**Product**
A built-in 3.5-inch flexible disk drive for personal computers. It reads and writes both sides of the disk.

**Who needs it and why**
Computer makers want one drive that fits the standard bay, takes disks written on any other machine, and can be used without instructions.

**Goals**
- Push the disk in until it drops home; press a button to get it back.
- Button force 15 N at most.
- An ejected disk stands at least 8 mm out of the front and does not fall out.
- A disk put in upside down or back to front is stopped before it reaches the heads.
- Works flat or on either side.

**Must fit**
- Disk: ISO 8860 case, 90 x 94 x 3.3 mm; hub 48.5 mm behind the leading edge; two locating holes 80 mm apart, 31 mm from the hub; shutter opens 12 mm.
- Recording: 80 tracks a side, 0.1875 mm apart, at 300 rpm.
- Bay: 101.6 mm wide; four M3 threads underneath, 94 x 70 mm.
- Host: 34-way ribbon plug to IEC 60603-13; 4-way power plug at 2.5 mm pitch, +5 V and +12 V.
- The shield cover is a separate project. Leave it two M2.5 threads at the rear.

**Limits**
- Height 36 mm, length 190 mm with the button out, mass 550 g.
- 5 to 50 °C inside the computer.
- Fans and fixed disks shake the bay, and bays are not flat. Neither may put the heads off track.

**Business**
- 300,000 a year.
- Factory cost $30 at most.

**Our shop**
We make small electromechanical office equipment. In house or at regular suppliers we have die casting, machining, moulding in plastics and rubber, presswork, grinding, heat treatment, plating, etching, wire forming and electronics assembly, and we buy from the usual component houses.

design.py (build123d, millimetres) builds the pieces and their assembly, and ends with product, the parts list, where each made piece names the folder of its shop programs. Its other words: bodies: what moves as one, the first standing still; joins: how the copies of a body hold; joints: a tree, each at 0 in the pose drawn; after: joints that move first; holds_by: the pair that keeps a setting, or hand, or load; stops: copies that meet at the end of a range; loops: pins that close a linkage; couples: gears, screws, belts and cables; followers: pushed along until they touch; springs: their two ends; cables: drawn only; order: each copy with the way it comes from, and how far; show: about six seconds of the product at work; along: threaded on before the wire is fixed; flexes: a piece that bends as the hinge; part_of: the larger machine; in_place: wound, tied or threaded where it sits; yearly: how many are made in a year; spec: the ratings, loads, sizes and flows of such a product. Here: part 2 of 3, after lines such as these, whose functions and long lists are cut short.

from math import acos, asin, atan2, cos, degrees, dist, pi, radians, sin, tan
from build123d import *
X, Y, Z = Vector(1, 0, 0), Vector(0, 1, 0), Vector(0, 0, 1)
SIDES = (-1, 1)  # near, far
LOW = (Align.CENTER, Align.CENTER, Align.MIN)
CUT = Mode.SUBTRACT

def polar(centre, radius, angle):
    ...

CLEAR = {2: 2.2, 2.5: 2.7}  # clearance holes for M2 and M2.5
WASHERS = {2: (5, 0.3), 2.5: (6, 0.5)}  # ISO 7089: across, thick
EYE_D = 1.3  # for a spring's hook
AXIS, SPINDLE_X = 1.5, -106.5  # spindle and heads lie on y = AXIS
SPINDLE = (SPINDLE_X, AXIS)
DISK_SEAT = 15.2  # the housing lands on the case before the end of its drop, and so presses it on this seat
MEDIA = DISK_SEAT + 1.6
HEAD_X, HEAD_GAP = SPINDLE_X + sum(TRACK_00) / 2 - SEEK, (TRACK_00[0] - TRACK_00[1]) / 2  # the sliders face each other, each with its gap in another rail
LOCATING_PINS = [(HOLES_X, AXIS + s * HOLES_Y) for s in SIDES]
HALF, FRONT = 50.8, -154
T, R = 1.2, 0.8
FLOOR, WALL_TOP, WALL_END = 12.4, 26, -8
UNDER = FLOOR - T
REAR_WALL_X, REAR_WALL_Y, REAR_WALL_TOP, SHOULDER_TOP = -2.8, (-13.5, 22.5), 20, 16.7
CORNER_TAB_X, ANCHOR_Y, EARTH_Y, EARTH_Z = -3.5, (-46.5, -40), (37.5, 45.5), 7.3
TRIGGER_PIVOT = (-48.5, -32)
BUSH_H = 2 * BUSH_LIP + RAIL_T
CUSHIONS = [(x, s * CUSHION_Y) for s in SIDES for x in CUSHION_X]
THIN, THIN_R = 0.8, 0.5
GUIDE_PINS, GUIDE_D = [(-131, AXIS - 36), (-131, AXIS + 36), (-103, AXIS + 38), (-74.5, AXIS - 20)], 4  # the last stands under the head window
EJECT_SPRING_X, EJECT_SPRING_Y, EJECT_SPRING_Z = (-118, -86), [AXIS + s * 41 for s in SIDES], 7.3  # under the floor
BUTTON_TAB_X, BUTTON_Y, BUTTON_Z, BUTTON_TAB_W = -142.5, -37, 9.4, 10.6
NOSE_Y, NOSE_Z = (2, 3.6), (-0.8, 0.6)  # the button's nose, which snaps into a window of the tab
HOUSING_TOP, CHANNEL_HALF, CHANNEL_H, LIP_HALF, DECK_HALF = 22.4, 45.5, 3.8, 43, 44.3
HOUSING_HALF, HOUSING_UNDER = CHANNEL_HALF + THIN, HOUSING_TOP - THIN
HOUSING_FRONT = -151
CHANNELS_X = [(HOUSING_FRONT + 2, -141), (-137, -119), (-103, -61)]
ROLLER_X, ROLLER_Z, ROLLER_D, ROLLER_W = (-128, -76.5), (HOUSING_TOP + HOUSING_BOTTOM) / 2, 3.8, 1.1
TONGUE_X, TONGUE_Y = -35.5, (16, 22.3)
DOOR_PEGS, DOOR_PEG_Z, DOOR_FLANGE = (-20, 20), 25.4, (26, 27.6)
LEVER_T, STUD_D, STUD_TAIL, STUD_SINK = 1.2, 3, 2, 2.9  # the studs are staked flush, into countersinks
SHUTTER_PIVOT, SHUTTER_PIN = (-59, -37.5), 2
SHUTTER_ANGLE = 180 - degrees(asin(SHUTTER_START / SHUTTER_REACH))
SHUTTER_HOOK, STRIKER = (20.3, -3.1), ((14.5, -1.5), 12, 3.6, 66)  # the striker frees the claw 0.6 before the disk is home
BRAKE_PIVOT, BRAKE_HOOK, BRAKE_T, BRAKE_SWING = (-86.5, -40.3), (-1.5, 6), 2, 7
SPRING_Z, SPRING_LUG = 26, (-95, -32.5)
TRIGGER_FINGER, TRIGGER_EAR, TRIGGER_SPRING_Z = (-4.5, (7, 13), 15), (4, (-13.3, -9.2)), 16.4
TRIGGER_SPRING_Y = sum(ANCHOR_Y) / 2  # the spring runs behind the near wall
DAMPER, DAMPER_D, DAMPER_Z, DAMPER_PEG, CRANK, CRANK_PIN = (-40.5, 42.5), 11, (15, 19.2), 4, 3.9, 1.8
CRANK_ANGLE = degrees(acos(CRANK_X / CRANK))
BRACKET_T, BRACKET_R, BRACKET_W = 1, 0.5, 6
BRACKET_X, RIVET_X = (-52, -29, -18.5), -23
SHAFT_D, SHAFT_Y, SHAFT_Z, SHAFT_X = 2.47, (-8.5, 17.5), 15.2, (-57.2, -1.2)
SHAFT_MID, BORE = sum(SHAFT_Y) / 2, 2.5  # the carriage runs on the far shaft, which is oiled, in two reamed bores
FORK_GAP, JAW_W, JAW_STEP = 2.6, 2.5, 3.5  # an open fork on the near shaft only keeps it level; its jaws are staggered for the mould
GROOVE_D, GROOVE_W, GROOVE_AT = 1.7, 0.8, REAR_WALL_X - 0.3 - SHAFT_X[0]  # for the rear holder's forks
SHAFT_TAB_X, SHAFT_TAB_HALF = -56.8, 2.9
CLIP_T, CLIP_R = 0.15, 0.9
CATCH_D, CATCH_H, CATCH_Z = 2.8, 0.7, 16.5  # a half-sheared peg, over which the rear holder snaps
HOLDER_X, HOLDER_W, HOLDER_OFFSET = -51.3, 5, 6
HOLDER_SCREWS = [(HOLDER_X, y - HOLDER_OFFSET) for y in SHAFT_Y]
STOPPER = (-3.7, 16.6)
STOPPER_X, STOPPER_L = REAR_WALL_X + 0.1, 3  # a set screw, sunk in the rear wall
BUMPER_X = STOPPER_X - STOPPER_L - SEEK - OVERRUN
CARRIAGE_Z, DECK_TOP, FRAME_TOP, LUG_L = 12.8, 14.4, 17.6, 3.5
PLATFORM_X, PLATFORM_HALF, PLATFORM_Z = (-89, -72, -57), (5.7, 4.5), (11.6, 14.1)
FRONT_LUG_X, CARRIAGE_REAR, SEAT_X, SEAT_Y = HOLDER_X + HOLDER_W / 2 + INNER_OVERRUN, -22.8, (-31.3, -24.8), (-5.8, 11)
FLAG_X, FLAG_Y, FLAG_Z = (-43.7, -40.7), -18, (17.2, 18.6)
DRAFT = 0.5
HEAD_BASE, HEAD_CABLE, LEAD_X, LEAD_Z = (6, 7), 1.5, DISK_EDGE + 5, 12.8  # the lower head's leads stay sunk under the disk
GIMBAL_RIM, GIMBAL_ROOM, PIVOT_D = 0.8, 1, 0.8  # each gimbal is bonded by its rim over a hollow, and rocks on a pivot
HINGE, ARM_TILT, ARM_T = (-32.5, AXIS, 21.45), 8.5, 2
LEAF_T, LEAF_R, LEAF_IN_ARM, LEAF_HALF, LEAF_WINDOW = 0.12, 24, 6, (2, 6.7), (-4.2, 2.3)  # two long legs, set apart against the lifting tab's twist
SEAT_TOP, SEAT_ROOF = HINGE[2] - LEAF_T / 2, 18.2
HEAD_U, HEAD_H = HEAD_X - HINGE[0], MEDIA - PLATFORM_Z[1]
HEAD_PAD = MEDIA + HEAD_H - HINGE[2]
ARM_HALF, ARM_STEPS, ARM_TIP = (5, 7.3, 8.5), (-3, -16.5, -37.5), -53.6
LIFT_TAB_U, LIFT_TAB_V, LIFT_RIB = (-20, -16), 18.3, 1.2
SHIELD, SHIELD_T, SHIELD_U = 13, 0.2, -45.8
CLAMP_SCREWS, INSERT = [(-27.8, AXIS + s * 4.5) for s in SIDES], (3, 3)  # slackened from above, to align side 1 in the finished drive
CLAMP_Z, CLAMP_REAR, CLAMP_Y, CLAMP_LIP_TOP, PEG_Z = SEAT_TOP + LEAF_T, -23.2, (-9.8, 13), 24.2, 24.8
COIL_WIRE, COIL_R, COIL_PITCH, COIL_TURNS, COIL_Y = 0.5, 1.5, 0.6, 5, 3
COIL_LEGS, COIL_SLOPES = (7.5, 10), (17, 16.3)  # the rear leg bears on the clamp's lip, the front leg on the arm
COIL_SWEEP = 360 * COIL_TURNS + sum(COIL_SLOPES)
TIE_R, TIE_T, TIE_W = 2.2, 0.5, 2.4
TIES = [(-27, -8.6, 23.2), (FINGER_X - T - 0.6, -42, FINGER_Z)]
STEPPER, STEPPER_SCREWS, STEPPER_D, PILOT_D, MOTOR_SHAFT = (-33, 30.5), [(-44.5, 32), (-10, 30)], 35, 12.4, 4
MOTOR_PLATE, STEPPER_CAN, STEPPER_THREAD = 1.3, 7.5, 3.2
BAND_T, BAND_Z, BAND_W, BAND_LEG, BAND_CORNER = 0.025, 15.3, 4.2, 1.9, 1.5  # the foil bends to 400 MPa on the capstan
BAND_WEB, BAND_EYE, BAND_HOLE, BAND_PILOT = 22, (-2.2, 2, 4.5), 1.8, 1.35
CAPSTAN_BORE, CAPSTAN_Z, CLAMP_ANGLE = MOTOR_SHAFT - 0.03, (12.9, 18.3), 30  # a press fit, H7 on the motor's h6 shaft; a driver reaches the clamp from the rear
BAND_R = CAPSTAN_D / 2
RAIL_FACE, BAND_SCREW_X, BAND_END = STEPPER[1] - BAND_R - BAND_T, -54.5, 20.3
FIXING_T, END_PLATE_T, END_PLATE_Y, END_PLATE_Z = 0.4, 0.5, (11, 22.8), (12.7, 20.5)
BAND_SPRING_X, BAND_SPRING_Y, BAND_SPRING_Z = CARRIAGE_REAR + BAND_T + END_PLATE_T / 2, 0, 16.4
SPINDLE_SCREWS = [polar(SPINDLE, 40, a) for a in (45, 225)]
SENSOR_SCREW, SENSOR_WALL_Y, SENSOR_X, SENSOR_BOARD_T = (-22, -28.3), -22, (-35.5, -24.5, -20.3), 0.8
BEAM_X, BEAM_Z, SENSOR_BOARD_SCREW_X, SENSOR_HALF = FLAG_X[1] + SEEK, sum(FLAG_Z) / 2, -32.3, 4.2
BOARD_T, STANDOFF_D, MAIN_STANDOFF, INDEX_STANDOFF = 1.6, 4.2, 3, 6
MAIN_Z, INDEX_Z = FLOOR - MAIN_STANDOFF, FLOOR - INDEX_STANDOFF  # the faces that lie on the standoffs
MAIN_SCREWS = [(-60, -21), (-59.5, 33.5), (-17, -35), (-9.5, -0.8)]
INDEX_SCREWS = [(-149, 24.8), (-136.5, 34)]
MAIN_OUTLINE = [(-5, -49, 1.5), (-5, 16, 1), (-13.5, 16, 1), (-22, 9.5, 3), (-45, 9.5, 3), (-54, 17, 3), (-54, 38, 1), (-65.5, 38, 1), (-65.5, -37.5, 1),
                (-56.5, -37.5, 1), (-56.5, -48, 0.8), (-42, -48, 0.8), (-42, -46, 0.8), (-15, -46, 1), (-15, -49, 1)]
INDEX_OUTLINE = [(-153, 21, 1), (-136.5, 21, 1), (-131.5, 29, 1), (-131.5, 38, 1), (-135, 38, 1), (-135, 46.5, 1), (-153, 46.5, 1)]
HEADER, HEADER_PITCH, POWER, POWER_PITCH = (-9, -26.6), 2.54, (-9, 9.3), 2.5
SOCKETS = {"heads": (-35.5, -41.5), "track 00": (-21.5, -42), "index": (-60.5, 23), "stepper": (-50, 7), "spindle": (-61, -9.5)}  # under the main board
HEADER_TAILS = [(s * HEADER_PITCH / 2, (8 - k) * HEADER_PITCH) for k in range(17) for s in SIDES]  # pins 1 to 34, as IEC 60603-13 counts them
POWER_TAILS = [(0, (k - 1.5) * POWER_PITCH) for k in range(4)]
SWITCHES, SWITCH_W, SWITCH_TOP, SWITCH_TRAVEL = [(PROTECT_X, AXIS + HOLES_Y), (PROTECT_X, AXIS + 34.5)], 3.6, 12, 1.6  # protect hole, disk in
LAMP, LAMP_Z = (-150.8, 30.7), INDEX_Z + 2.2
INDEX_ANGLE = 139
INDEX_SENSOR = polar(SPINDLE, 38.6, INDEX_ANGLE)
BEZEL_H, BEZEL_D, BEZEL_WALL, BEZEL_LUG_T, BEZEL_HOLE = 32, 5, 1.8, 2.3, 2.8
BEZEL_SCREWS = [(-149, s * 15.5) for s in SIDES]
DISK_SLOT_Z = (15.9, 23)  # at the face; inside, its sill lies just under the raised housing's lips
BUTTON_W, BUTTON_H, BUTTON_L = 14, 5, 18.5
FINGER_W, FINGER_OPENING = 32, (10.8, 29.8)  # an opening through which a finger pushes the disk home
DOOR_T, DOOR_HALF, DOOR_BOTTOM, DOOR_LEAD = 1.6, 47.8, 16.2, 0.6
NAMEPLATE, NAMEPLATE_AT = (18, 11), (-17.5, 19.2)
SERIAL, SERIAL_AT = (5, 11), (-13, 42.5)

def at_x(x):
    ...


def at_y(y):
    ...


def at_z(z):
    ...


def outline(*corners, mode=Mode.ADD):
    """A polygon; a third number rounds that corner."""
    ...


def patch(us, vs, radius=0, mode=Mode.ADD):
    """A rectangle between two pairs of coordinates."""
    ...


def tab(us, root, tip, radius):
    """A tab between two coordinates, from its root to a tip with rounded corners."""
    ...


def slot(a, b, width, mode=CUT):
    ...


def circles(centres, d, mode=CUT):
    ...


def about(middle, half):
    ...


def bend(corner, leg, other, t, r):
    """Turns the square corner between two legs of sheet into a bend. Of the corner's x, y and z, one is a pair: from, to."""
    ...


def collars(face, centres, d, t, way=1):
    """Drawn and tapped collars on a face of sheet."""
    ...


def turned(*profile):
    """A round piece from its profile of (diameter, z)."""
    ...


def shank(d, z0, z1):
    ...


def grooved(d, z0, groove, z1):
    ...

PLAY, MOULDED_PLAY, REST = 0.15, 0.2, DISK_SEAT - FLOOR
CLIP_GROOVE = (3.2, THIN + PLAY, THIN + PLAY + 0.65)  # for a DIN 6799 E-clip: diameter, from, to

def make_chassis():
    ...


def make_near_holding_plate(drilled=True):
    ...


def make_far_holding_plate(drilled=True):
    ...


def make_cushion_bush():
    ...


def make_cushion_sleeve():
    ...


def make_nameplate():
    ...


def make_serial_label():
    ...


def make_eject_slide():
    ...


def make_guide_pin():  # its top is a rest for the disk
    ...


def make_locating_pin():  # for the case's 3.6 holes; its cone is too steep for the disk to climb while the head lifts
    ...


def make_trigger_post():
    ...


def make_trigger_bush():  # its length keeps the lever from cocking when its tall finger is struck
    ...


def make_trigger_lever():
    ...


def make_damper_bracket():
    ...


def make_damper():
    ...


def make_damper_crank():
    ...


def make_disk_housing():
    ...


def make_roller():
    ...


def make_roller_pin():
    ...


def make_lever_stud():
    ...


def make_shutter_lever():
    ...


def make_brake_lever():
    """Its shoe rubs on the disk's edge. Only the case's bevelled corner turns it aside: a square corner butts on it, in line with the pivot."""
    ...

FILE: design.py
def make_front_door():  # no flap: it rides on the housing, and blinds the slot while a disk is in
    mouth, catch, arm, way = HOUSING_HALF + 0.3, CHANNELS_X[0][1] - HOUSING_FRONT, about(ROLLER_Z, 1.5), about(ROLLER_Z, CHANNEL_H / 2)
    with BuildPart() as door:
        with BuildSketch(at_z(arm[0])):  # snap arms, which catch behind the housing's first channels
            for s in SIDES:
                outline((0, s * mouth), (catch, s * (HOUSING_HALF + 0.05)), (catch, s * (HOUSING_HALF - 0.5)), (catch + 0.3, s * (HOUSING_HALF - 0.5)),
                        (catch + 1.8, s * (HOUSING_HALF + 0.2)), (catch + 1.8, s * (DOOR_HALF - 0.3)), (0, s * DOOR_HALF))
        extrude(amount=arm[1] - arm[0])
        with BuildSketch(at_y(0)):  # their draft
            outline((0, arm[0]), (catch + 2, arm[0] + 0.2), (catch + 2, arm[1] - 0.2), (0, arm[1]))
        extrude(amount=HALF, both=True, mode=Mode.INTERSECT)
        with BuildSketch(at_x(0)):
            patch(about(0, DOOR_HALF), (DOOR_BOTTOM, DOOR_FLANGE[1]), 0.8)
        extrude(amount=-DOOR_T)
        with BuildSketch(at_y(0)):  # the mouth leads the disk into the channels
            outline((0, way[0]), (0, way[1]), (-DOOR_T, way[1] + DOOR_LEAD), (-DOOR_T, way[0] - DOOR_LEAD))
        extrude(amount=mouth, both=True, mode=CUT)
        with BuildSketch(at_x(0)):  # open underneath, between the channels
            patch(about(0, LIP_HALF), (DOOR_BOTTOM - 1, ROLLER_Z))
        extrude(amount=-DOOR_T, mode=CUT)
        with BuildSketch(at_x(-DOOR_T)):  # a dish for the finger
            patch(about(0, FINGER_W / 2), (ROLLER_Z, DOOR_FLANGE[1] + 1))
        extrude(amount=0.7, mode=CUT)
        with BuildSketch(at_x(0)):
            circles([(y, DOOR_PEG_Z) for y in DOOR_PEGS], 1.6, Mode.ADD)
        extrude(amount=1.5)
    return door.part


# ---- Carriage
def make_guide_shaft():
    length = SHAFT_X[1] - SHAFT_X[0]
    return turned((0, 0), (SHAFT_D - 0.6, 0), *grooved(SHAFT_D, 0.3, (GROOVE_D, GROOVE_AT, GROOVE_AT + GROOVE_W), length - 0.3), (SHAFT_D - 0.6, length), (0, length))

def make_rear_shaft_holder():
    """Its forks stand in the shafts' grooves, and its crook grips the rear wall."""
    reach, foot, crook = SHAFT_Y[1] - SHAFT_MID, UNDER + 0.3 - SHAFT_Z, REAR_WALL_TOP - SHAFT_Z
    with BuildPart() as holder:
        with BuildSketch(at_x(0)):
            patch(about(0, reach + SHAFT_TAB_HALF), (foot, 0), 0.4)
            circles([(s * reach, 0) for s in SIDES], 2 * SHAFT_TAB_HALF, Mode.ADD)
            patch(about(0, 4), (foot, crook))
            for s in SIDES:
                slot((s * 7.05, 1), (s * 7.05, 6), 6.1)
                slot((s * reach, 0), (s * reach, foot - 2), GROOVE_D + 0.2)
            patch(about(0, CATCH_D / 2 + 0.5), about(CATCH_Z - SHAFT_Z, CATCH_D / 2 + 0.05), 0.3, CUT)
        extrude(amount=CLIP_T)
        with BuildSketch(at_y(4)):
            circles([(-T / 2, crook)], T + 2 * CLIP_T, Mode.ADD)
            circles([(-T / 2, crook)], T)
            patch((-T - 1, 1), (crook - 2, crook), mode=CUT)
            patch((-T - CLIP_T, -T), (crook - 1.7, crook))
        extrude(amount=8)
    return holder.part


def make_front_shaft_holder():
    width, riser, top = about(0, HOLDER_W / 2), 3.7, SHAFT_Z + SHAFT_D / 2 - FLOOR
    with BuildPart() as holder:
        with BuildSketch():
            tab(width, riser, -2.6, 1)
            circles([(0, 0)], CLEAR[2])
        extrude(amount=CLIP_T)
        with BuildSketch(at_y(riser)):
            patch(width, (0, top + CLIP_T))
        extrude(amount=CLIP_T)
        with BuildSketch(at_z(top)):
            tab(width, riser, HOLDER_OFFSET + 1.6, 1)
        extrude(amount=CLIP_T)
        bend((width, riser, 0), -Y, Z, CLIP_T, CLIP_R)
        bend((width, riser - CLIP_T, top + CLIP_T), Y, -Z, CLIP_T, CLIP_R)
    return holder.part


def gimbal_seat(face):
    """The hollow behind a head, with its pivot."""
    with BuildSketch(face, mode=Mode.PRIVATE) as hollow:
        RectangleRounded(*(size - 2 * GIMBAL_RIM for size in HEAD_BASE), 0.5)
        Circle(PIVOT_D / 2, mode=CUT)
    extrude(hollow.sketch, -GIMBAL_ROOM, mode=CUT)

def make_carriage(drilled=True):
    wide, neck = (about(AXIS, h) for h in PLATFORM_HALF)
    rail, rear_lug = RAIL_FACE - 2.4, CARRIAGE_REAR - LUG_L
    with BuildPart() as carriage:
        with BuildSketch(at_z(PLATFORM_Z[0])):  # platform of the lower head
            outline((PLATFORM_X[0], wide[0], 0.5), (PLATFORM_X[1] - 1, wide[0]), (PLATFORM_X[1], neck[0]), (PLATFORM_X[2], neck[0]), (PLATFORM_X[2], neck[1]),
                    (PLATFORM_X[1], neck[1]), (PLATFORM_X[1] - 1, wide[1]), (PLATFORM_X[0], wide[1], 0.5))
        extrude(amount=PLATFORM_Z[1] - PLATFORM_Z[0])
        gimbal_seat(Plane((HEAD_X, AXIS, PLATFORM_Z[1])))
        with BuildSketch(at_z(CARRIAGE_Z)):  # deck
            outline((PLATFORM_X[2], neck[0]), (FRONT_LUG_X, SEAT_Y[0] + 1), (SEAT_X[0] + 1, SEAT_Y[0] + 1), (SEAT_X[0] + 1, SEAT_Y[1] - 1), (FRONT_LUG_X + 1, SEAT_Y[1] - 1),
                    (FRONT_LUG_X + 1, neck[1] + 1.5), (PLATFORM_X[2], neck[1]))
        extrude(amount=DECK_TOP - CARRIAGE_Z)
        with BuildSketch(at_z(LEAD_Z)):  # groove for the lower head's leads
            patch((HEAD_X + HEAD_BASE[0] / 2, LEAD_X), about(AXIS, HEAD_CABLE / 2 + 0.1), 0.4)
        extrude(amount=DECK_TOP - LEAD_Z, mode=CUT)
        with BuildSketch(at_z(CARRIAGE_Z)):  # frame: front lug, band rail, rear lug
            outline((FRONT_LUG_X, 8), (FRONT_LUG_X + LUG_L, 8), (FRONT_LUG_X + LUG_L, rail), (rear_lug, rail), (rear_lug, SEAT_Y[1] - 1), (SEAT_X[1], SEAT_Y[1] - 1),
                    (SEAT_X[1], 14.3), (CARRIAGE_REAR, 14.3), (CARRIAGE_REAR, RAIL_FACE, BAND_CORNER), (rear_lug, RAIL_FACE), (rear_lug - 1, RAIL_FACE - 0.5),
                    (BAND_SCREW_X + 4, RAIL_FACE - 0.5), (BAND_SCREW_X + 3, RAIL_FACE), (BAND_SCREW_X + BAND_EYE[0], RAIL_FACE), (BAND_SCREW_X + BAND_EYE[0], RAIL_FACE - 3.5), (FRONT_LUG_X, RAIL_FACE - 3.5))
        extrude(amount=FRAME_TOP - CARRIAGE_Z, taper=DRAFT)
        for x, zs in ((SEAT_X[0], (CARRIAGE_Z, SHAFT_Z - FORK_GAP / 2)), (SEAT_X[0] + JAW_STEP, (SHAFT_Z + FORK_GAP / 2, FRAME_TOP))):  # the fork's jaws
            with BuildSketch(at_z(zs[0])):
                tab((x, x + JAW_W), SEAT_Y[0] + 1, SHAFT_Y[0] - 2.7, 0.5)
            extrude(amount=zs[1] - zs[0])
        with BuildSketch(at_z(CARRIAGE_Z)):  # near wall, with the bumper that meets the stopper
            outline((FLAG_X[0] - 1, SEAT_Y[0]), (BUMPER_X, SEAT_Y[0]), (BUMPER_X, SEAT_Y[0] + 3), (SEAT_X[1], SEAT_Y[0] + 3), (SEAT_X[1], SEAT_Y[0] + 1.2),
                    (SEAT_X[0] + 1, SEAT_Y[0] + 1.2), (SEAT_X[0] + 1, SEAT_Y[0] + 1.8), (FLAG_X[0] - 1, SEAT_Y[0] + 1.8))
        extrude(amount=FLAG_Z[1] - CARRIAGE_Z, taper=DRAFT)
        with BuildSketch(at_z(FLAG_Z[0])):  # track 00 flag
            patch(FLAG_X, (FLAG_Y, SEAT_Y[0] + 1), 0.3)
        extrude(amount=FLAG_Z[1] - FLAG_Z[0])
        with BuildSketch(at_z(CARRIAGE_Z)):  # seat of the head arm, cored from underneath
            patch((SEAT_X[0], SEAT_X[1] + 0.1), SEAT_Y)
        extrude(amount=SEAT_TOP - CARRIAGE_Z, taper=DRAFT)
        with BuildSketch(at_z(CARRIAGE_Z)):
            patch((SEAT_X[0] + 1.6, SEAT_X[1] + 0.3), (SEAT_Y[0] + 1.1, SEAT_Y[1] - 1.8))
        extrude(amount=SEAT_ROOF - CARRIAGE_Z, taper=DRAFT, mode=CUT)
        with BuildSketch(at_z(SEAT_ROOF)):
            circles(CLAMP_SCREWS, INSERT[0], Mode.ADD)
        extrude(amount=SEAT_TOP - SEAT_ROOF, mode=CUT)
        with BuildSketch(at_z(BAND_SPRING_Z - 0.6)):  # eye for the band spring
            patch(about(BAND_SPRING_X, 1.6), (SEAT_Y[0] + 2, BAND_SPRING_Y), 0.8)
            circles([(BAND_SPRING_X, BAND_SPRING_Y - 1.5)], EYE_D)
        extrude(amount=1.2)
        if drilled:
            with BuildSketch(at_x(FRONT_LUG_X - 1)):
                circles([(SHAFT_Y[1], SHAFT_Z)], BORE, Mode.ADD)
            extrude(amount=CARRIAGE_REAR - FRONT_LUG_X + 2, mode=CUT)
            with BuildSketch(at_y(RAIL_FACE + 1)):
                circles([(BAND_SCREW_X, BAND_Z)], BAND_PILOT, Mode.ADD)
            extrude(amount=5, mode=CUT)
    return carriage.part


def make_hinge_leaf():  # flat when free; the raised arm bends it
    rear = SEAT_X[1] - HINGE[0]
    with BuildPart() as leaf:
        with BuildSketch(at_y(LEAF_HALF[1])):
            tip, knee, half = polar((0, 0), LEAF_IN_ARM, 180 - ARM_TILT), LEAF_T / 2 * tan(radians(ARM_TILT / 2)), LEAF_T / 2
            outline((rear, half), (knee, half, LEAF_R - half), polar(tip, half, 90 - ARM_TILT), polar(tip, -half, 90 - ARM_TILT), (-knee, -half, LEAF_R + half), (rear, -half))
        extrude(amount=2 * LEAF_HALF[1])
        with BuildSketch(at_z(-2)):
            patch(LEAF_WINDOW, about(0, LEAF_HALF[0]), 0.5)  # the arm's resin keys through its front end
            circles([(x - HINGE[0], y - AXIS) for x, y in CLAMP_SCREWS], CLEAR[2], Mode.ADD)
        extrude(amount=4, mode=CUT)
    return leaf.part


def make_head_arm():
    (root, waist, neck), (slim, mid, wide), top = ARM_STEPS, ARM_HALF, ARM_T / 2
    rib_u = LIFT_TAB_U[0] + LIFT_RIB
    rib_z = (HOUSING_TOP - HINGE[2] + rib_u * sin(radians(ARM_TILT))) / cos(radians(ARM_TILT))  # it rests on the housing's tongue
    with BuildPart() as arm:
        with BuildSketch(at_z(-top)):
            outline((root, -slim), (root, slim), (-25, slim + 0.5), (-26, mid, 0.5), (neck + 1, mid), (neck, wide, 0.5), (ARM_TIP, wide, 0.8), (ARM_TIP, -wide, 0.8),
                    (neck, -wide, 0.5), (neck + 1, -mid), (waist, -mid, 0.5), (waist, -slim))
            patch((-LEAF_IN_ARM - 1, root), about(0, mid), 0.5)  # the root widens over the leaf's legs
            patch((neck + 1, -19), about(-0.5, 2.2), 0.6, CUT)
            circles([(-27, -0.5)], 7)
        extrude(amount=ARM_T)
        with BuildSketch(at_z(-0.4)):  # lifting tab
            tab(LIFT_TAB_U, slim, LIFT_TAB_V, 0.5)
        extrude(amount=top + 0.4)
        with BuildSketch(at_z(-0.4)):
            patch((LIFT_TAB_U[0], rib_u), (TONGUE_Y[0] - AXIS + 0.5, LIFT_TAB_V - 0.5))
        extrude(amount=rib_z + 0.4)
        with BuildSketch(at_z(-top)):  # pad of the upper head
            patch(about(HEAD_U, HEAD_U - ARM_TIP), about(0, HEAD_BASE[1] / 2 + 0.5))
        extrude(amount=HEAD_PAD + top, taper=2)
        gimbal_seat(Plane((HEAD_U, 0, HEAD_PAD), x_dir=X, z_dir=-Z))
        with BuildSketch(at_z(top)):  # bed of the shield
            patch(about(SHIELD_U, SHIELD / 2 + 0.15), about(0, SHIELD / 2 + 0.15))
        extrude(amount=-SHIELD_T - 0.1, mode=CUT)
        with BuildSketch(at_z(top)):  # grooves for the head's leads
            patch((neck + 1.5, -27.5), (4.6, 6.2), 0.5)
            patch((neck + 2, waist - 1.5), (-6.3, -5.1), 0.5)
        extrude(amount=-0.8, mode=CUT)
        add(Rot(0, -ARM_TILT, 0) * make_hinge_leaf(), mode=CUT)
    return arm.part


def make_head_shield():
    with BuildPart() as shield:
        with BuildSketch():
            RectangleRounded(SHIELD, SHIELD, 0.3)
            for s in SIDES:
                patch((-SHIELD / 2 + 0.8, -SHIELD / 2 + 2), (s * (SHIELD / 2 - 2.6), s * SHIELD), 0.3, CUT)
            patch((SHIELD / 2 - 0.9, SHIELD), about(0, 2), 0.3, CUT)
        extrude(amount=SHIELD_T)
    return shield.part


def make_head(hand):  # its core and coil stand in the outer rail (1) for side 0, in the inner rail (-1) for side 1
    with BuildPart() as head:
        Box(*HEAD_BASE, 0.6, align=LOW)
        Box(2 * HEAD_GAP + 1.1, 3.2, HEAD_H, align=LOW)
        chamfer(head.faces().sort_by(Axis.Z)[-1].edges(), 0.2)
        with Locations((0, 0, HEAD_H - 0.3)):
            Box(0.6, HEAD_BASE[1], 1, align=LOW, mode=CUT)
        with BuildSketch(), Locations((hand * HEAD_GAP, hand * 1.4)):
            Rectangle(1.2, 1.4)
        extrude(amount=0.3 - GIMBAL_ROOM)
    return head.part


def make_arm_clamp():
    (near, far), front, tie = CLAMP_Y, SEAT_X[0], TIES[0]
    root, lip = (far - 5, far), about(AXIS, 3)
    with BuildPart() as clamp:
        with BuildSketch(at_z(CLAMP_Z)):
            outline((front + 0.5, near, 0.8), (CLAMP_REAR - 0.6, near, 0.8), (CLAMP_REAR - 0.6, far, 0.8), (front, far), (front, root[0]), (front + 2, root[0], 0.5),
                    (front + 2, root[0] - 1.1, 0.5), (front + 0.5, root[0] - 1.1, 0.5))
            for y in (lip[0] - 0.55, lip[1] + 0.55):
                patch((CLAMP_REAR - 1.6, CLAMP_REAR + 2), about(y, 0.55), 0.5, CUT)
            patch((CLAMP_REAR - 2, CLAMP_REAR), lip)
            patch(about(tie[0] - 0.3, TIE_W / 2 + 0.4), (tie[1] + 1.3, tie[1] + 2.8), 0.5, CUT)
            circles(CLAMP_SCREWS, CLEAR[2])
        extrude(amount=BRACKET_T)
        with BuildSketch(at_x(front)):  # the load spring sits on this peg
            outline((root[0], CLAMP_Z), (far, CLAMP_Z), (far, PEG_Z + 1.5, 0.6), (4.5, PEG_Z + 1.5, 0.5), (4.5, PEG_Z + 0.75), (-3, PEG_Z + 0.75, 0.5), (-3, PEG_Z - 0.75, 0.5), (root[0], PEG_Z - 0.75, 0.5))
        extrude(amount=BRACKET_T)
        bend((front, root, CLAMP_Z), X, Z, BRACKET_T, BRACKET_R)
        with BuildSketch(at_x(CLAMP_REAR)):
            tab(lip, CLAMP_Z, CLAMP_LIP_TOP, 0.5)
        extrude(amount=-BRACKET_T)
        bend((CLAMP_REAR, lip, CLAMP_Z), -X, Z, BRACKET_T, BRACKET_R)
    return clamp.part


def load_spring_path():
    """Rear leg, coil and front leg."""
    coil = Helix(COIL_PITCH, COIL_PITCH * COIL_SWEEP / 360, COIL_R, mode=Mode.PRIVATE)
    front = Vector(*polar((0, 0), COIL_LEGS[1], COIL_SWEEP + 90))
    return [Edge.make_line(coil @ 0 - Y * COIL_LEGS[0], coil @ 0), coil.edge(), Edge.make_line(coil @ 1, coil @ 1 + front)]


def make_load_spring():
    path = Wire(load_spring_path())
    with BuildPart() as spring:
        with BuildSketch(Plane(path @ 0, z_dir=path % 0)):
            Circle(COIL_WIRE / 2)
        sweep(path=path, is_frenet=True)
    return spring.part


# ---- Band drive
def make_capstan():
    height = CAPSTAN_Z[1] - CAPSTAN_Z[0]
    with BuildPart() as capstan:
        Cylinder(BAND_R, height, align=LOW)
        chamfer(capstan.edges().filter_by(GeomType.CIRCLE), 0.2)
        Cylinder(CAPSTAN_BORE / 2, height, align=LOW, mode=CUT)
        with BuildSketch(at_x(0)):
            circles([(0, BAND_Z - CAPSTAN_Z[0])], 2, Mode.ADD)  # M2
        extrude(amount=BAND_R, mode=CUT)
    return capstan.part


def make_band():
    """Its front leg runs low and its rear leg high, so that they pass each other after one turn round the capstan."""
    screw, rear, end = BAND_SCREW_X - STEPPER[0], CARRIAGE_REAR - STEPPER[0], BAND_END - STEPPER[1]
    low, high, outer = -BAND_W / 2, BAND_W / 2 - BAND_LEG, BAND_R + BAND_T
    with BuildPart() as band:
        for z, height, start, sweep_angle in ((low, BAND_LEG, -90, 90 + CLAMP_ANGLE), (high, BAND_LEG, CLAMP_ANGLE, 270 - CLAMP_ANGLE), (low, BAND_W, CLAMP_ANGLE - BAND_WEB, 2 * BAND_WEB)):
            with BuildSketch(Plane.XZ.rotated((0, 0, start))):
                patch((BAND_R, outer), (z, z + height))
            revolve(axis=Axis.Z, revolution_arc=sweep_angle)
        with BuildSketch(at_y(-BAND_R)):
            tip, shoulder, neck = (screw + x for x in BAND_EYE)
            outline((0, low), (0, low + BAND_LEG), (neck, low + BAND_LEG), (shoulder, -low), (tip, -low, 0.5), (tip, low, 0.5))
            circles([(screw, 0)], BAND_HOLE)
        extrude(amount=BAND_T)
        with BuildSketch(at_z(high)):
            outline((0, -BAND_R), (rear + BAND_T, -BAND_R, BAND_CORNER + BAND_T), (rear + BAND_T, end), (rear, end), (rear, -outer, BAND_CORNER), (0, -outer))
        extrude(amount=BAND_LEG)
        with BuildSketch(Plane.YZ.rotated((0, 0, CLAMP_ANGLE))):
            Circle(CLEAR[2] / 2)
        extrude(amount=2 * outer, mode=CUT)
    return band.part


def make_band_fixing_plate():
    with BuildPart() as plate:
        with BuildSketch():
            RectangleRounded(BAND_W, BAND_W, 0.5)
            Circle(CLEAR[2] / 2, mode=CUT)
        extrude(amount=FIXING_T)
    return plate.part


def make_band_end_plate():
    with BuildPart() as plate:
        with BuildSketch():
            patch([y - SHAFT_Y[1] for y in END_PLATE_Y], [z - SHAFT_Z for z in END_PLATE_Z], 0.5)
            slot((-0.5, 0), (0.5, 0), SHAFT_D + 0.7)
            circles([(END_PLATE_Y[0] + 1.5 - SHAFT_Y[1], BAND_SPRING_Z - SHAFT_Z)], EYE_D)
        extrude(amount=END_PLATE_T)
    return plate.part


def make_stepper():  # under the floor
    ears = [(x - STEPPER[0], y - STEPPER[1]) for x, y in STEPPER_SCREWS]
    with BuildPart() as motor:
        with BuildSketch():
            Circle(9)
            for ear in ears:
                slot((0, 0), ear, 8, Mode.ADD)
        extrude(amount=-MOTOR_PLATE)
        with BuildSketch():
            circles(ears, 5, Mode.ADD)
        extrude(amount=-STEPPER_THREAD)
        with BuildSketch(at_z(-MOTOR_PLATE)):
            Circle(STEPPER_D / 2)
        extrude(amount=-STEPPER_CAN)
        fillet(motor.faces().sort_by(Axis.Z)[0].edges(), 1)
        with BuildSketch():
            circles(ears, 2.5, Mode.ADD)  # M2.5
        extrude(amount=-STEPPER_THREAD, mode=CUT)
        Cylinder(PILOT_D / 2, T, align=LOW)
        Cylinder(MOTOR_SHAFT / 2 + 0.025, 2 * (MOTOR_PLATE + STEPPER_CAN), mode=CUT)
    return motor.part


def make_stepper_shaft():  # its lower end is bare, so that an anvil and not the bearings takes the capstan's pressing
    foot, tip = -MOTOR_PLATE - STEPPER_CAN, CAPSTAN_Z[1] - UNDER
    return turned((0, foot), *shank(MOTOR_SHAFT, foot, tip - 0.2), (MOTOR_SHAFT - 0.4, tip), (0, tip))


def make_spindle_motor():
    ears = [(x - SPINDLE_X, y - AXIS) for x, y in SPINDLE_SCREWS]
    with BuildPart() as motor:
        with BuildSketch():
            Circle(35.5)
            slot(*ears, 8, Mode.ADD)
            circles(ears, CLEAR[2.5])
        extrude(amount=-MOTOR_PLATE)
        Cylinder(6, 1.6, align=LOW)
        Cylinder(MOTOR_SHAFT / 2 + 0.025, 10, mode=CUT)
    return motor.part


def make_spindle_rotor():  # with the hub, centre pin and drive pin for the disk's ISO 8860 hub
    hub, tip = DISK_SEAT + 0.4 - UNDER, MEDIA + 0.4 - UNDER
    with BuildPart() as rotor:
        add(turned((0, -8.4), (65, -8.4), (68, -7), (68, -MOTOR_PLATE - 0.4), (MOTOR_SHAFT, -MOTOR_PLATE - 0.4), (MOTOR_SHAFT, 1.7), (20, 1.7), (20, hub),
                   (MOTOR_SHAFT, hub), (MOTOR_SHAFT, tip - 0.6), (2.6, tip), (0, tip)))
        with Locations((0, 8, hub)):
            Cylinder(1, 1.3, align=LOW)
    return rotor.part


# ---- Sensors and boards
def make_sensor_bracket():
    x0, x1, x2 = (x - SENSOR_SCREW[0] for x in SENSOR_X)
    wall, near, screw = SENSOR_WALL_Y - SENSOR_SCREW[1], -5.5, (SENSOR_BOARD_SCREW_X - SENSOR_SCREW[0], BEAM_Z - FLOOR)
    with BuildPart() as bracket:
        with BuildSketch():
            outline((x0, near + 2, 1), (x0 + 4, near + 2, 0.5), (x0 + 4, near), (x1, near), (x1, near + 2, 0.5), (4.2, near + 2, 1), (4.2, wall + 7.5, 1),
                    (x1 + 1.4, wall + 7.5, 1), (x1 + 1.4, wall - 2, 0.5), (x1, wall - 2, 0.5), (x1, wall), (x0, wall))
            slot((-0.8, 0), (0.8, 0), CLEAR[2.5])  # the sensor is set along this slot
        extrude(amount=BRACKET_T)
        with BuildSketch(at_y(wall)):
            tab((x0, x1), 0, screw[1] + SENSOR_HALF, 0.6)
            circles([screw], 2)  # M2
        extrude(amount=BRACKET_T)
        collars(at_y(wall - BRACKET_T), [screw], 2, BRACKET_T)
        bend(((x0, x1), wall, 0), -Y, Z, BRACKET_T, BRACKET_R)
        with BuildSketch(at_y(near)):
            tab((x0 + 4, x1), 0, 4, 0.6)
        extrude(amount=-BRACKET_T)
        bend(((x0 + 4, x1), near, 0), Y, Z, BRACKET_T, BRACKET_R)
    return bracket.part


def make_sensor_board():  # behind its bracket
    with BuildPart() as board:
        with BuildSketch():
            patch((SENSOR_X[0] - BEAM_X, SENSOR_X[2] - BEAM_X), about(0, SENSOR_HALF), 0.6)
            circles([(SENSOR_BOARD_SCREW_X - BEAM_X, 0)], CLEAR[2])
        extrude(amount=SENSOR_BOARD_T)
    return board.part


def make_photo_interrupter():
    with BuildPart() as sensor:
        Box(4, 7.6, 6.5, align=LOW)
        with Locations((0, 0, 2)):
            Box(4, 3, 6.5, align=LOW, mode=CUT)
    return sensor.part


def make_main_board():
    """Drawn with its parts' side up; it hangs upside down, so y is turned round."""
    with BuildPart() as board:
        with BuildSketch():
            outline(*[(x, -y, r) for x, y, r in MAIN_OUTLINE])
            circles([(x, -y) for x, y in MAIN_SCREWS], CLEAR[2.5])
            circles([(HEADER[0] + x, y - HEADER[1]) for x, y in HEADER_TAILS], 1)
            circles([(POWER[0] + x, y - POWER[1]) for x, y in POWER_TAILS], 1)
        extrude(amount=BOARD_T)
    return board.part


def make_signal_header():  # for the 34-way IEC 60603-13 ribbon plug of the disk bus
    with BuildPart() as header:
        with BuildSketch():
            patch((-2.5, 4), about(0, 8.5 * HEADER_PITCH + 0.3))
        extrude(amount=6.4)
        with BuildSketch(), Locations(*HEADER_TAILS):
            Rectangle(0.64, 0.64)
        extrude(amount=-BOARD_T - 0.8)
        with BuildSketch(at_x(4)), Locations(*[(y, 3.2 + x) for x, y in HEADER_TAILS]):
            Rectangle(0.64, 0.64)
        extrude(amount=5.8)
    return header.part


def make_power_header():  # for the small 4-way drive power plug at 2.5, which its tongue keys
    with BuildPart() as header:
        with BuildSketch():
            patch((-1.5, 3), about(0, 5.2))
        extrude(amount=5)
        with BuildSketch():
            patch((0, 10), about(0, 4.4), 0.8)
        extrude(amount=1)
        with BuildSketch(), Locations(*POWER_TAILS):
            Rectangle(0.64, 0.64)
        extrude(amount=-BOARD_T - 0.8)
        with BuildSketch(at_x(3)), Locations(*[(y, 2.6) for x, y in POWER_TAILS]):
            Rectangle(0.64, 0.64)
        extrude(amount=7.5)
    return header.part

def make_index_board():
    with BuildPart() as board:
        with BuildSketch():
            outline(*INDEX_OUTLINE)
            circles(INDEX_SCREWS, CLEAR[2.5])
        extrude(amount=BOARD_T)
    return board.part


def make_switch():
    with BuildPart() as switch:
        Box(SWITCH_W, SWITCH_W, SWITCH_TOP - INDEX_Z, align=LOW)
        with Locations((0, 0, 2)):
            Cylinder(0.8, SWITCH_TOP, align=LOW, mode=CUT)
    return switch.part


def make_switch_plunger():
    top = DISK_SEAT + 1 - INDEX_Z
    return turned((0, 2 + SWITCH_TRAVEL), (1.5, 2 + SWITCH_TRAVEL), (1.5, top - 0.3), (0.9, top), (0, top))


def make_lamp():
    with BuildPart() as lamp:
        Box(3.6, 4, 2 * (LAMP_Z - INDEX_Z), align=LOW)
        with BuildSketch(at_x(0)):
            circles([(0, LAMP_Z - INDEX_Z)], 3, Mode.ADD)
        extrude(amount=-6.2)
        fillet(lamp.faces().sort_by(Axis.X)[0].edges(), 1.2)
    return lamp.part


def make_index_sensor():
    with BuildPart() as sensor:
        Box(2.2, 3.6, 3.2, align=LOW)
    return sensor.part


# ---- Front
def make_bezel():
    inside = BEZEL_WALL - BEZEL_D
    button = about(BUTTON_Y, BUTTON_W / 2 + 0.25), about(BUTTON_Z, BUTTON_H / 2 + 0.25)
    with BuildPart() as bezel:
        with BuildSketch(at_x(0)):
            patch(about(0, HALF), (0, BEZEL_H), 1)
        extrude(amount=-BEZEL_D, taper=1)
        with BuildSketch(at_x(0)):
            patch(about(0, HALF - BEZEL_WALL), (BEZEL_WALL, BEZEL_H - BEZEL_WALL), 0.6)
        extrude(amount=inside, taper=1, mode=CUT)
        with BuildSketch(at_x(inside)):  # sleeve round the button
            patch((button[0][0] - 1.2, button[0][1] + 1.2), (button[1][0] - 1.2, button[1][1] + 1.2))
        extrude(amount=-inside - 0.3)
        with BuildSketch(at_x(inside)):  # lugs under the floor
            for x, y in BEZEL_SCREWS:
                patch(about(y, 4.5), (UNDER - BEZEL_LUG_T - 0.1, UNDER + 0.1))
        extrude(amount=BEZEL_SCREWS[0][0] + 4 - FRONT - inside, taper=DRAFT)
        with BuildSketch(at_z(UNDER + 1)):
            circles([(x - FRONT, y) for x, y in BEZEL_SCREWS], BEZEL_HOLE, Mode.ADD)
        extrude(amount=-BEZEL_LUG_T - 2, mode=CUT)
        with BuildSketch(at_x(-BEZEL_D)):  # the disk's slot, with a lead-in
            patch(about(AXIS, CHANNEL_HALF + 1.1), DISK_SLOT_Z, 1.5)
        extrude(amount=BEZEL_WALL, taper=32, mode=CUT)
        with BuildSketch(at_x(-BEZEL_D)):
            patch(about(AXIS, FINGER_W / 2 + 0.5), FINGER_OPENING, 5)
        extrude(amount=BEZEL_WALL, taper=15, mode=CUT)
        with BuildSketch(at_x(0)):
            patch(*button)
        extrude(amount=-BEZEL_D, taper=DRAFT, mode=CUT)
        with BuildSketch(at_x(inside)):
            circles([(LAMP[1], LAMP_Z)], 3.2, Mode.ADD)
        extrude(amount=-BEZEL_WALL, mode=CUT)
    return bezel.part


def make_eject_button():
    (catch, lead), side, end = NOSE_Z, THIN / 2 + 0.15, BUTTON_TAB_W / 2 + 0.1
    with BuildPart() as button:
        with BuildSketch(at_z(-BUTTON_H / 2)):
            patch((-BUTTON_L, side + 1.2), about(0, BUTTON_W / 2), 0.6)
        extrude(amount=BUTTON_H, taper=1)
        with BuildSketch(at_z(-BUTTON_H / 2)):
            patch((1.5 - BUTTON_L, -2), about(0, BUTTON_W / 2 - 1.5), 0.5)
        extrude(amount=BUTTON_H - 1.5, taper=1, mode=CUT)
        with BuildSketch(at_y(0)):  # the slot for the slide's tab
            Trapezoid(2 * side, BUTTON_H, 90 - DRAFT, rotation=180)
        extrude(amount=end, both=True, mode=CUT)
        with BuildSketch(at_x(0)), Locations((NOSE_Y[1] + 1, 0)):  # a slit that frees the slot's rear wall to spring
            Trapezoid(1, BUTTON_H, 90 - DRAFT, rotation=180)
        extrude(amount=side + 2, mode=CUT)
        with BuildSketch(at_y(NOSE_Y[1])):
            outline((side, catch), (side, lead), (0, catch + 0.3), (0, catch))
        extrude(amount=NOSE_Y[1] - NOSE_Y[0])
    return button.part


# ---- Springs: wire, outside diameter, active coils, free length, and the two seats
def lever_point(pivot, point, angle=0):
    return (*polar(pivot, dist(point, (0, 0)), angle + degrees(atan2(point[1], point[0]))), SPRING_Z)


def seats(a, b, off_a, off_b):
    """The ends of a spring that is hooked round two posts."""
    way = (Vector(b) - Vector(a)).normalized()
    return tuple(Vector(a) + way * off_a), tuple(Vector(b) - way * off_b)


EJECT_SEATS = [[(x, y, EJECT_SPRING_Z) for x in EJECT_SPRING_X] for y in EJECT_SPRING_Y]
SPRINGS = {
    "Eject spring": (0.35, 3.2, 30, 16.5, EJECT_SEATS[0]),
    "Trigger spring": (0.3, 3, 70, 26, [(x, TRIGGER_SPRING_Y, TRIGGER_SPRING_Z) for x in (CORNER_TAB_X - T, TRIGGER_PIVOT[0] + TRIGGER_EAR[0])]),
    "Shutter spring": (0.28, 3, 42, 17, seats((*SPRING_LUG, SPRING_Z), lever_point(SHUTTER_PIVOT, SHUTTER_HOOK, SHUTTER_ANGLE), 0.6, 1.3)),
    "Brake spring": (0.45, 3, 30, 19.5, seats((*SHUTTER_PIVOT, SPRING_Z), lever_point(BRAKE_PIVOT, BRAKE_HOOK), STUD_D / 2, 1.05)),
    "Band spring": (0.5, 4.2, 6, 9.5, [(BAND_SPRING_X, y, BAND_SPRING_Z) for y in (BAND_SPRING_Y, END_PLATE_Y[0])]),
}


def coil_spring(name):
    wire, outer, _, _, ends = SPRINGS[name]
    return turned((outer - 2 * wire, 0), (outer, 0), (outer, dist(*ends)), (outer - 2 * wire, dist(*ends)))


def make_eject_spring():
    return coil_spring("Eject spring")


def make_trigger_spring():
    return coil_spring("Trigger spring")


def make_shutter_spring():
    return coil_spring("Shutter spring")


def make_brake_spring():
    return coil_spring("Brake spring")


def make_band_spring():
    return coil_spring("Band spring")


# ---- Standard parts
def make_screw(d, length):
    """Pan head with a cross recess."""
    across, high = {1.7: (3.2, 1.4), 2: (4, 1.6), 2.5: (5, 2.1)}[d]
    with BuildPart() as screw:
        add(turned((0, -length), (0.75 * d, -length), (d, 0.12 * d - length), (d, 0), (across, 0), (across, high), (0, high)))
        fillet(screw.faces().sort_by(Axis.Z)[-1].edges(), 0.55 * high)
        with BuildSketch(at_z(high)):
            Rectangle(d, 0.22 * d)
            Rectangle(0.22 * d, d)
        extrude(amount=-0.55 * high, mode=CUT)
    return screw.part


def make_stopper_screw():
    with BuildPart() as screw:
        add(turned((0, -STOPPER_L), (1.9, -STOPPER_L), (2.5, 0.3 - STOPPER_L), (2.5, 0), (0, 0)))
        with BuildSketch():
            RegularPolygon(0.65, 6, major_radius=False)
        extrude(amount=-1.2, mode=CUT)
    return screw.part


def make_washer(d):
    across, thick = WASHERS[d]
    return turned((CLEAR[d], 0), (across, 0), (across, thick), (CLEAR[d], thick))


def make_standoff(length):  # M2.5, self-clinching; the head that sinks into the sheet is left off
    return turned((2.5, 0), *shank(STANDOFF_D, 0, length), (2.5, length))


def make_insert():  # M2; its knurl is left off
    return turned((2, -INSERT[1]), *shank(INSERT[0], -INSERT[1], 0), (2, 0))


def make_rivet():
    grip = T + BRACKET_T
    return turned((0, -grip - 1.2), (2.2, -grip - 0.8), (3.5, -grip), (2, -grip), (2, 0), (3.5, 0), (2.2, 0.8), (0, 1.2))


def make_e_clip():
    with BuildPart() as clip:
        with BuildSketch():
            Circle(3.5)
            Circle(CLIP_GROOVE[0] / 2, mode=CUT)
            outline((0, -1.35), (1.2, -1.35), (3.5, -2.1), (3.5, 2.1), (1.2, 1.35), (0, 1.35), mode=CUT)
        extrude(amount=0.6)
    return clip.part


def make_cable_tie():
    with BuildPart() as tie:
        with BuildSketch():
            Circle(TIE_R + TIE_T)
            patch((TIE_R, TIE_R + 2), about(0, 1.5), 0.4)
            Circle(TIE_R, mode=CUT)
        extrude(amount=TIE_W / 2, both=True)
    return tie.part


def facing(origin, z_dir, x_dir=None):
    return Location(Plane(origin, x_dir=x_dir, z_dir=z_dir))


def along(a, b):
    return facing(a, Vector(b) - Vector(a))


ARM = Pos(HINGE) * Rot(0, ARM_TILT, 0)
CAPSTAN = Pos(*STEPPER, 0) * Rot(0, 0, CLAMP_ANGLE)
COIL = facing((SEAT_X[0] + BRACKET_T / 2, COIL_Y, PEG_Z + 0.35), -Y, Z) * Rot(0, 0, -COIL_SLOPES[0])
ROLLER_SEATS = [facing((x, AXIS + s * HOUSING_HALF, ROLLER_Z), s * Y) for s in SIDES for x in ROLLER_X]
SENSOR_BOARD = facing((BEAM_X, SENSOR_WALL_Y, BEAM_Z), Y, X)

if __name__ == "__main__":
    washer, bush, sleeve, roller, roller_pin = make_washer(2.5), make_cushion_bush(), make_cushion_sleeve(), make_roller(), make_roller_pin()
    screw, fixing_plate, tie = make_screw(2.5, 4), make_band_fixing_plate(), make_cable_tie()
    down = [facing((*p, UNDER - MOTOR_PLATE), -Z) for p in SPINDLE_SCREWS]
    up = [Pos(*p, FLOOR) for p in STEPPER_SCREWS] + [Pos(*SENSOR_SCREW, FLOOR + BRACKET_T)]
    bezel_seats = [facing((*p, UNDER - BEZEL_LUG_T), -Z) for p in BEZEL_SCREWS]
    cushion_seats = [facing((*p, UNDER - BUSH_H), -Z) for p in CUSHIONS]
    on_washer = Pos(0, 0, WASHERS[2.5][1])
    assembly = Compound(children=[
        Location() * make_chassis(),  # Chassis-1
        Location() * make_near_holding_plate(),  # Near holding plate-1
        Location() * make_far_holding_plate(),  # Far holding plate-1
        *[Pos(*p, UNDER - BUSH_H) * bush for p in CUSHIONS],  # Cushion bush
        *[Pos(*p, UNDER - BUSH_H) * sleeve for p in CUSHIONS],  # Cushion sleeve
        *[seat * on_washer * make_screw(2.5, 6) for seat in cushion_seats],  # Cushion screw
        facing((NAMEPLATE_AT[0], HALF - T, NAMEPLATE_AT[1]), -Y, X) * make_nameplate(),  # Nameplate-1
        Pos(*SERIAL_AT, FLOOR) * make_serial_label(),  # Serial label-1
        Location() * make_eject_slide(),  # Eject slide-1
        *[Pos(*p, FLOOR) * make_guide_pin() for p in GUIDE_PINS],  # Guide pin
        *[Pos(*p, FLOOR + CLIP_GROOVE[1]) * make_e_clip() for p in GUIDE_PINS],  # E-clip
        *[Pos(*p, FLOOR) * make_locating_pin() for p in LOCATING_PINS],  # Locating pin
        *[along(*ends) * make_eject_spring() for ends in EJECT_SEATS],  # Eject spring
        Pos(BUTTON_TAB_X, BUTTON_Y, BUTTON_Z) * make_eject_button(),  # Eject button-1
        Pos(*TRIGGER_PIVOT, FLOOR) * make_trigger_lever(),  # Trigger lever-1
        Pos(*TRIGGER_PIVOT, FLOOR) * make_trigger_bush(),  # Trigger bush-1
        Pos(*TRIGGER_PIVOT, FLOOR) * make_trigger_post(),  # Trigger post-1
        along(*SPRINGS["Trigger spring"][4]) * make_trigger_spring(),  # Trigger spring-1
        Pos(RIVET_X, DAMPER[1], FLOOR) * make_damper_bracket(),  # Damper bracket-1
        Pos(RIVET_X, DAMPER[1], FLOOR + BRACKET_T) * make_rivet(),  # Rivet-1
        Pos(*DAMPER, DAMPER_Z[0]) * make_damper(),  # Damper-1
        Pos(*DAMPER, DAMPER_Z[0]) * Rot(0, 0, CRANK_ANGLE) * make_damper_crank(),  # Damper crank-1
        Location() * make_disk_housing(),  # Disk housing-1
        *[seat * Pos(0, 0, MOULDED_PLAY / 2) * roller for seat in ROLLER_SEATS],  # Roller
        *[seat * roller_pin for seat in ROLLER_SEATS],  # Roller pin
        Pos(HOUSING_FRONT, AXIS, 0) * make_front_door(),  # Front door-1
        Pos(*SHUTTER_PIVOT, HOUSING_TOP) * Rot(0, 0, SHUTTER_ANGLE) * make_shutter_lever(),  # Shutter lever-1
        Pos(*BRAKE_PIVOT, HOUSING_TOP) * make_brake_lever(),  # Brake lever-1
        *[Pos(*p, HOUSING_TOP) * make_lever_stud() for p in (SHUTTER_PIVOT, BRAKE_PIVOT)],  # Lever stud
        along(*SPRINGS["Shutter spring"][4]) * make_shutter_spring(),  # Shutter spring-1
        along(*SPRINGS["Brake spring"][4]) * make_brake_spring(),  # Brake spring-1
        *[facing((SHAFT_X[0], y, SHAFT_Z), X) * make_guide_shaft() for y in SHAFT_Y],  # Guide shaft
        Pos(REAR_WALL_X, SHAFT_MID, SHAFT_Z) * make_rear_shaft_holder(),  # Rear shaft holder-1
        *[Pos(*p, FLOOR) * make_front_shaft_holder() for p in HOLDER_SCREWS],  # Front shaft holder
        *[Pos(*p, FLOOR + CLIP_T) * make_washer(2) for p in HOLDER_SCREWS],  # Holder washer
        *[Pos(*p, FLOOR + CLIP_T + WASHERS[2][1]) * make_screw(2, 3) for p in HOLDER_SCREWS],  # Holder screw
        facing((STOPPER_X, *STOPPER), X) * make_stopper_screw(),  # Stopper screw-1
        Location() * make_carriage(),  # Carriage-1
        Pos(HINGE) * make_hinge_leaf(),  # Hinge leaf-1
        ARM * make_head_arm(),  # Head arm-1
        ARM * Pos(SHIELD_U, 0, ARM_T / 2 - SHIELD_T - 0.1) * make_head_shield(),  # Head shield-1
        Pos(HEAD_X, AXIS, PLATFORM_Z[1]) * make_head(1),  # Head-1
        ARM * Pos(HEAD_U, 0, HEAD_PAD) * Rot(180, 0, 0) * make_head(-1),  # Upper head-1
        Location() * make_arm_clamp(),  # Arm clamp-1
        *[Pos(*p, SEAT_TOP) * make_insert() for p in CLAMP_SCREWS],  # Clamp insert
        *[Pos(*p, CLAMP_Z + BRACKET_T) * make_screw(2, 4) for p in CLAMP_SCREWS],  # Clamp screw
        COIL * make_load_spring(),  # Load spring-1
        Pos(*STEPPER, UNDER) * make_stepper(),  # Stepper-1
        Pos(*STEPPER, UNDER) * make_stepper_shaft(),  # Stepper shaft-1
        CAPSTAN * Pos(0, 0, CAPSTAN_Z[0]) * make_capstan(),  # Capstan-1
        Pos(*STEPPER, BAND_Z) * make_band(),  # Band-1
        CAPSTAN * facing((BAND_R + BAND_T, 0, BAND_Z), X, Y) * fixing_plate,  # Band fixing plate-1
        CAPSTAN * facing((BAND_R + BAND_T + FIXING_T, 0, BAND_Z), X) * make_screw(2, 3),  # Capstan screw-1
        facing((BAND_SCREW_X, RAIL_FACE + BAND_T, BAND_Z), Y, X) * fixing_plate,  # Band fixing plate-2
        facing((BAND_SCREW_X, RAIL_FACE + BAND_T + FIXING_T, BAND_Z), Y) * make_screw(1.7, 4),  # Band screw-1
        facing((CARRIAGE_REAR + BAND_T, SHAFT_Y[1], SHAFT_Z), X, Y) * make_band_end_plate(),  # Band end plate-1
        along(*SPRINGS["Band spring"][4]) * make_band_spring(),  # Band spring-1
        Pos(*SPINDLE, UNDER) * make_spindle_motor(),  # Spindle motor-1
        Pos(*SPINDLE, UNDER) * make_spindle_rotor(),  # Spindle rotor-1
        *[seat * washer for seat in down + up + bezel_seats + cushion_seats],  # Washer
        *[seat * on_washer * screw for seat in down + up],  # Mounting screw
        Pos(*SENSOR_SCREW, FLOOR) * make_sensor_bracket(),  # Sensor bracket-1
        SENSOR_BOARD * make_sensor_board(),  # Sensor board-1
        SENSOR_BOARD * Pos(0, 0, SENSOR_BOARD_T) * make_photo_interrupter(),  # Track 00 sensor-1

        SENSOR_BOARD * Pos(SENSOR_BOARD_SCREW_X - BEAM_X, 0, SENSOR_BOARD_T) * make_screw(2, 3),  # Sensor screw-1
        *[facing((*p, FLOOR), -Z) * make_standoff(MAIN_STANDOFF) for p in MAIN_SCREWS],  # Short standoff
        *[facing((*p, FLOOR), -Z) * make_standoff(INDEX_STANDOFF) for p in INDEX_SCREWS],  # Long standoff
        facing((0, 0, MAIN_Z), -Z, X) * make_main_board(),  # Main board-1
        facing((*HEADER, MAIN_Z - BOARD_T), -Z, X) * make_signal_header(),  # Signal header-1
        facing((*POWER, MAIN_Z - BOARD_T), -Z, X) * make_power_header(),  # Power header-1
        Pos(0, 0, INDEX_Z - BOARD_T) * make_index_board(),  # Index board-1
        *[facing((*p, z - BOARD_T), -Z) * screw for points, z in ((MAIN_SCREWS, MAIN_Z), (INDEX_SCREWS, INDEX_Z)) for p in points],  # Board screw
        *[Pos(*p, INDEX_Z) * make_switch() for p in SWITCHES],  # Switch
        *[Pos(*p, INDEX_Z) * make_switch_plunger() for p in SWITCHES],  # Switch plunger
        Pos(*LAMP, INDEX_Z) * make_lamp(),  # Lamp-1
        Pos(*INDEX_SENSOR, INDEX_Z) * Rot(0, 0, INDEX_ANGLE) * make_index_sensor(),  # Index sensor-1
        Pos(FRONT, 0, 0) * make_bezel(),  # Bezel-1
        *[seat * on_washer * make_screw(2.5, 5) for seat in bezel_seats],  # Bezel screw
        facing(TIES[0], X, Z) * tie,  # Cable tie-1
        facing(TIES[1], Y, Z) * tie,  # Cable tie-2
    ])


def copies(name, *numbers):
    return [f"{name}-{n}" for n in numbers]


def made(name, material, finish, **more):
    return {name: {"folder": name.lower().replace(" ", "_"), "material": material, "finish": finish, **more}}


def put(names, way, travel=40):
    return {"put": names if isinstance(names, list) else [names], "from": list(way), "travel": travel}


def cable(d, finish, *points):
    return {"d": d, "finish": finish, "through": [list(p) for p in points]}


def on_arm(*point):
    return tuple((ARM * Pos(*point)).position)


def to_socket(name, dx, dy, way):
    """A wire's last bend, up into its socket under the main board."""
    # Each wire is crimped in a plug, which is left off
    end = Vector(*SOCKETS[name], MAIN_Z - BOARD_T) + (dx, dy, 0)
    return ("frame", end - Vector(way).normalized() * 2.5 - Z * 5.6, way), ("frame", end, UP)
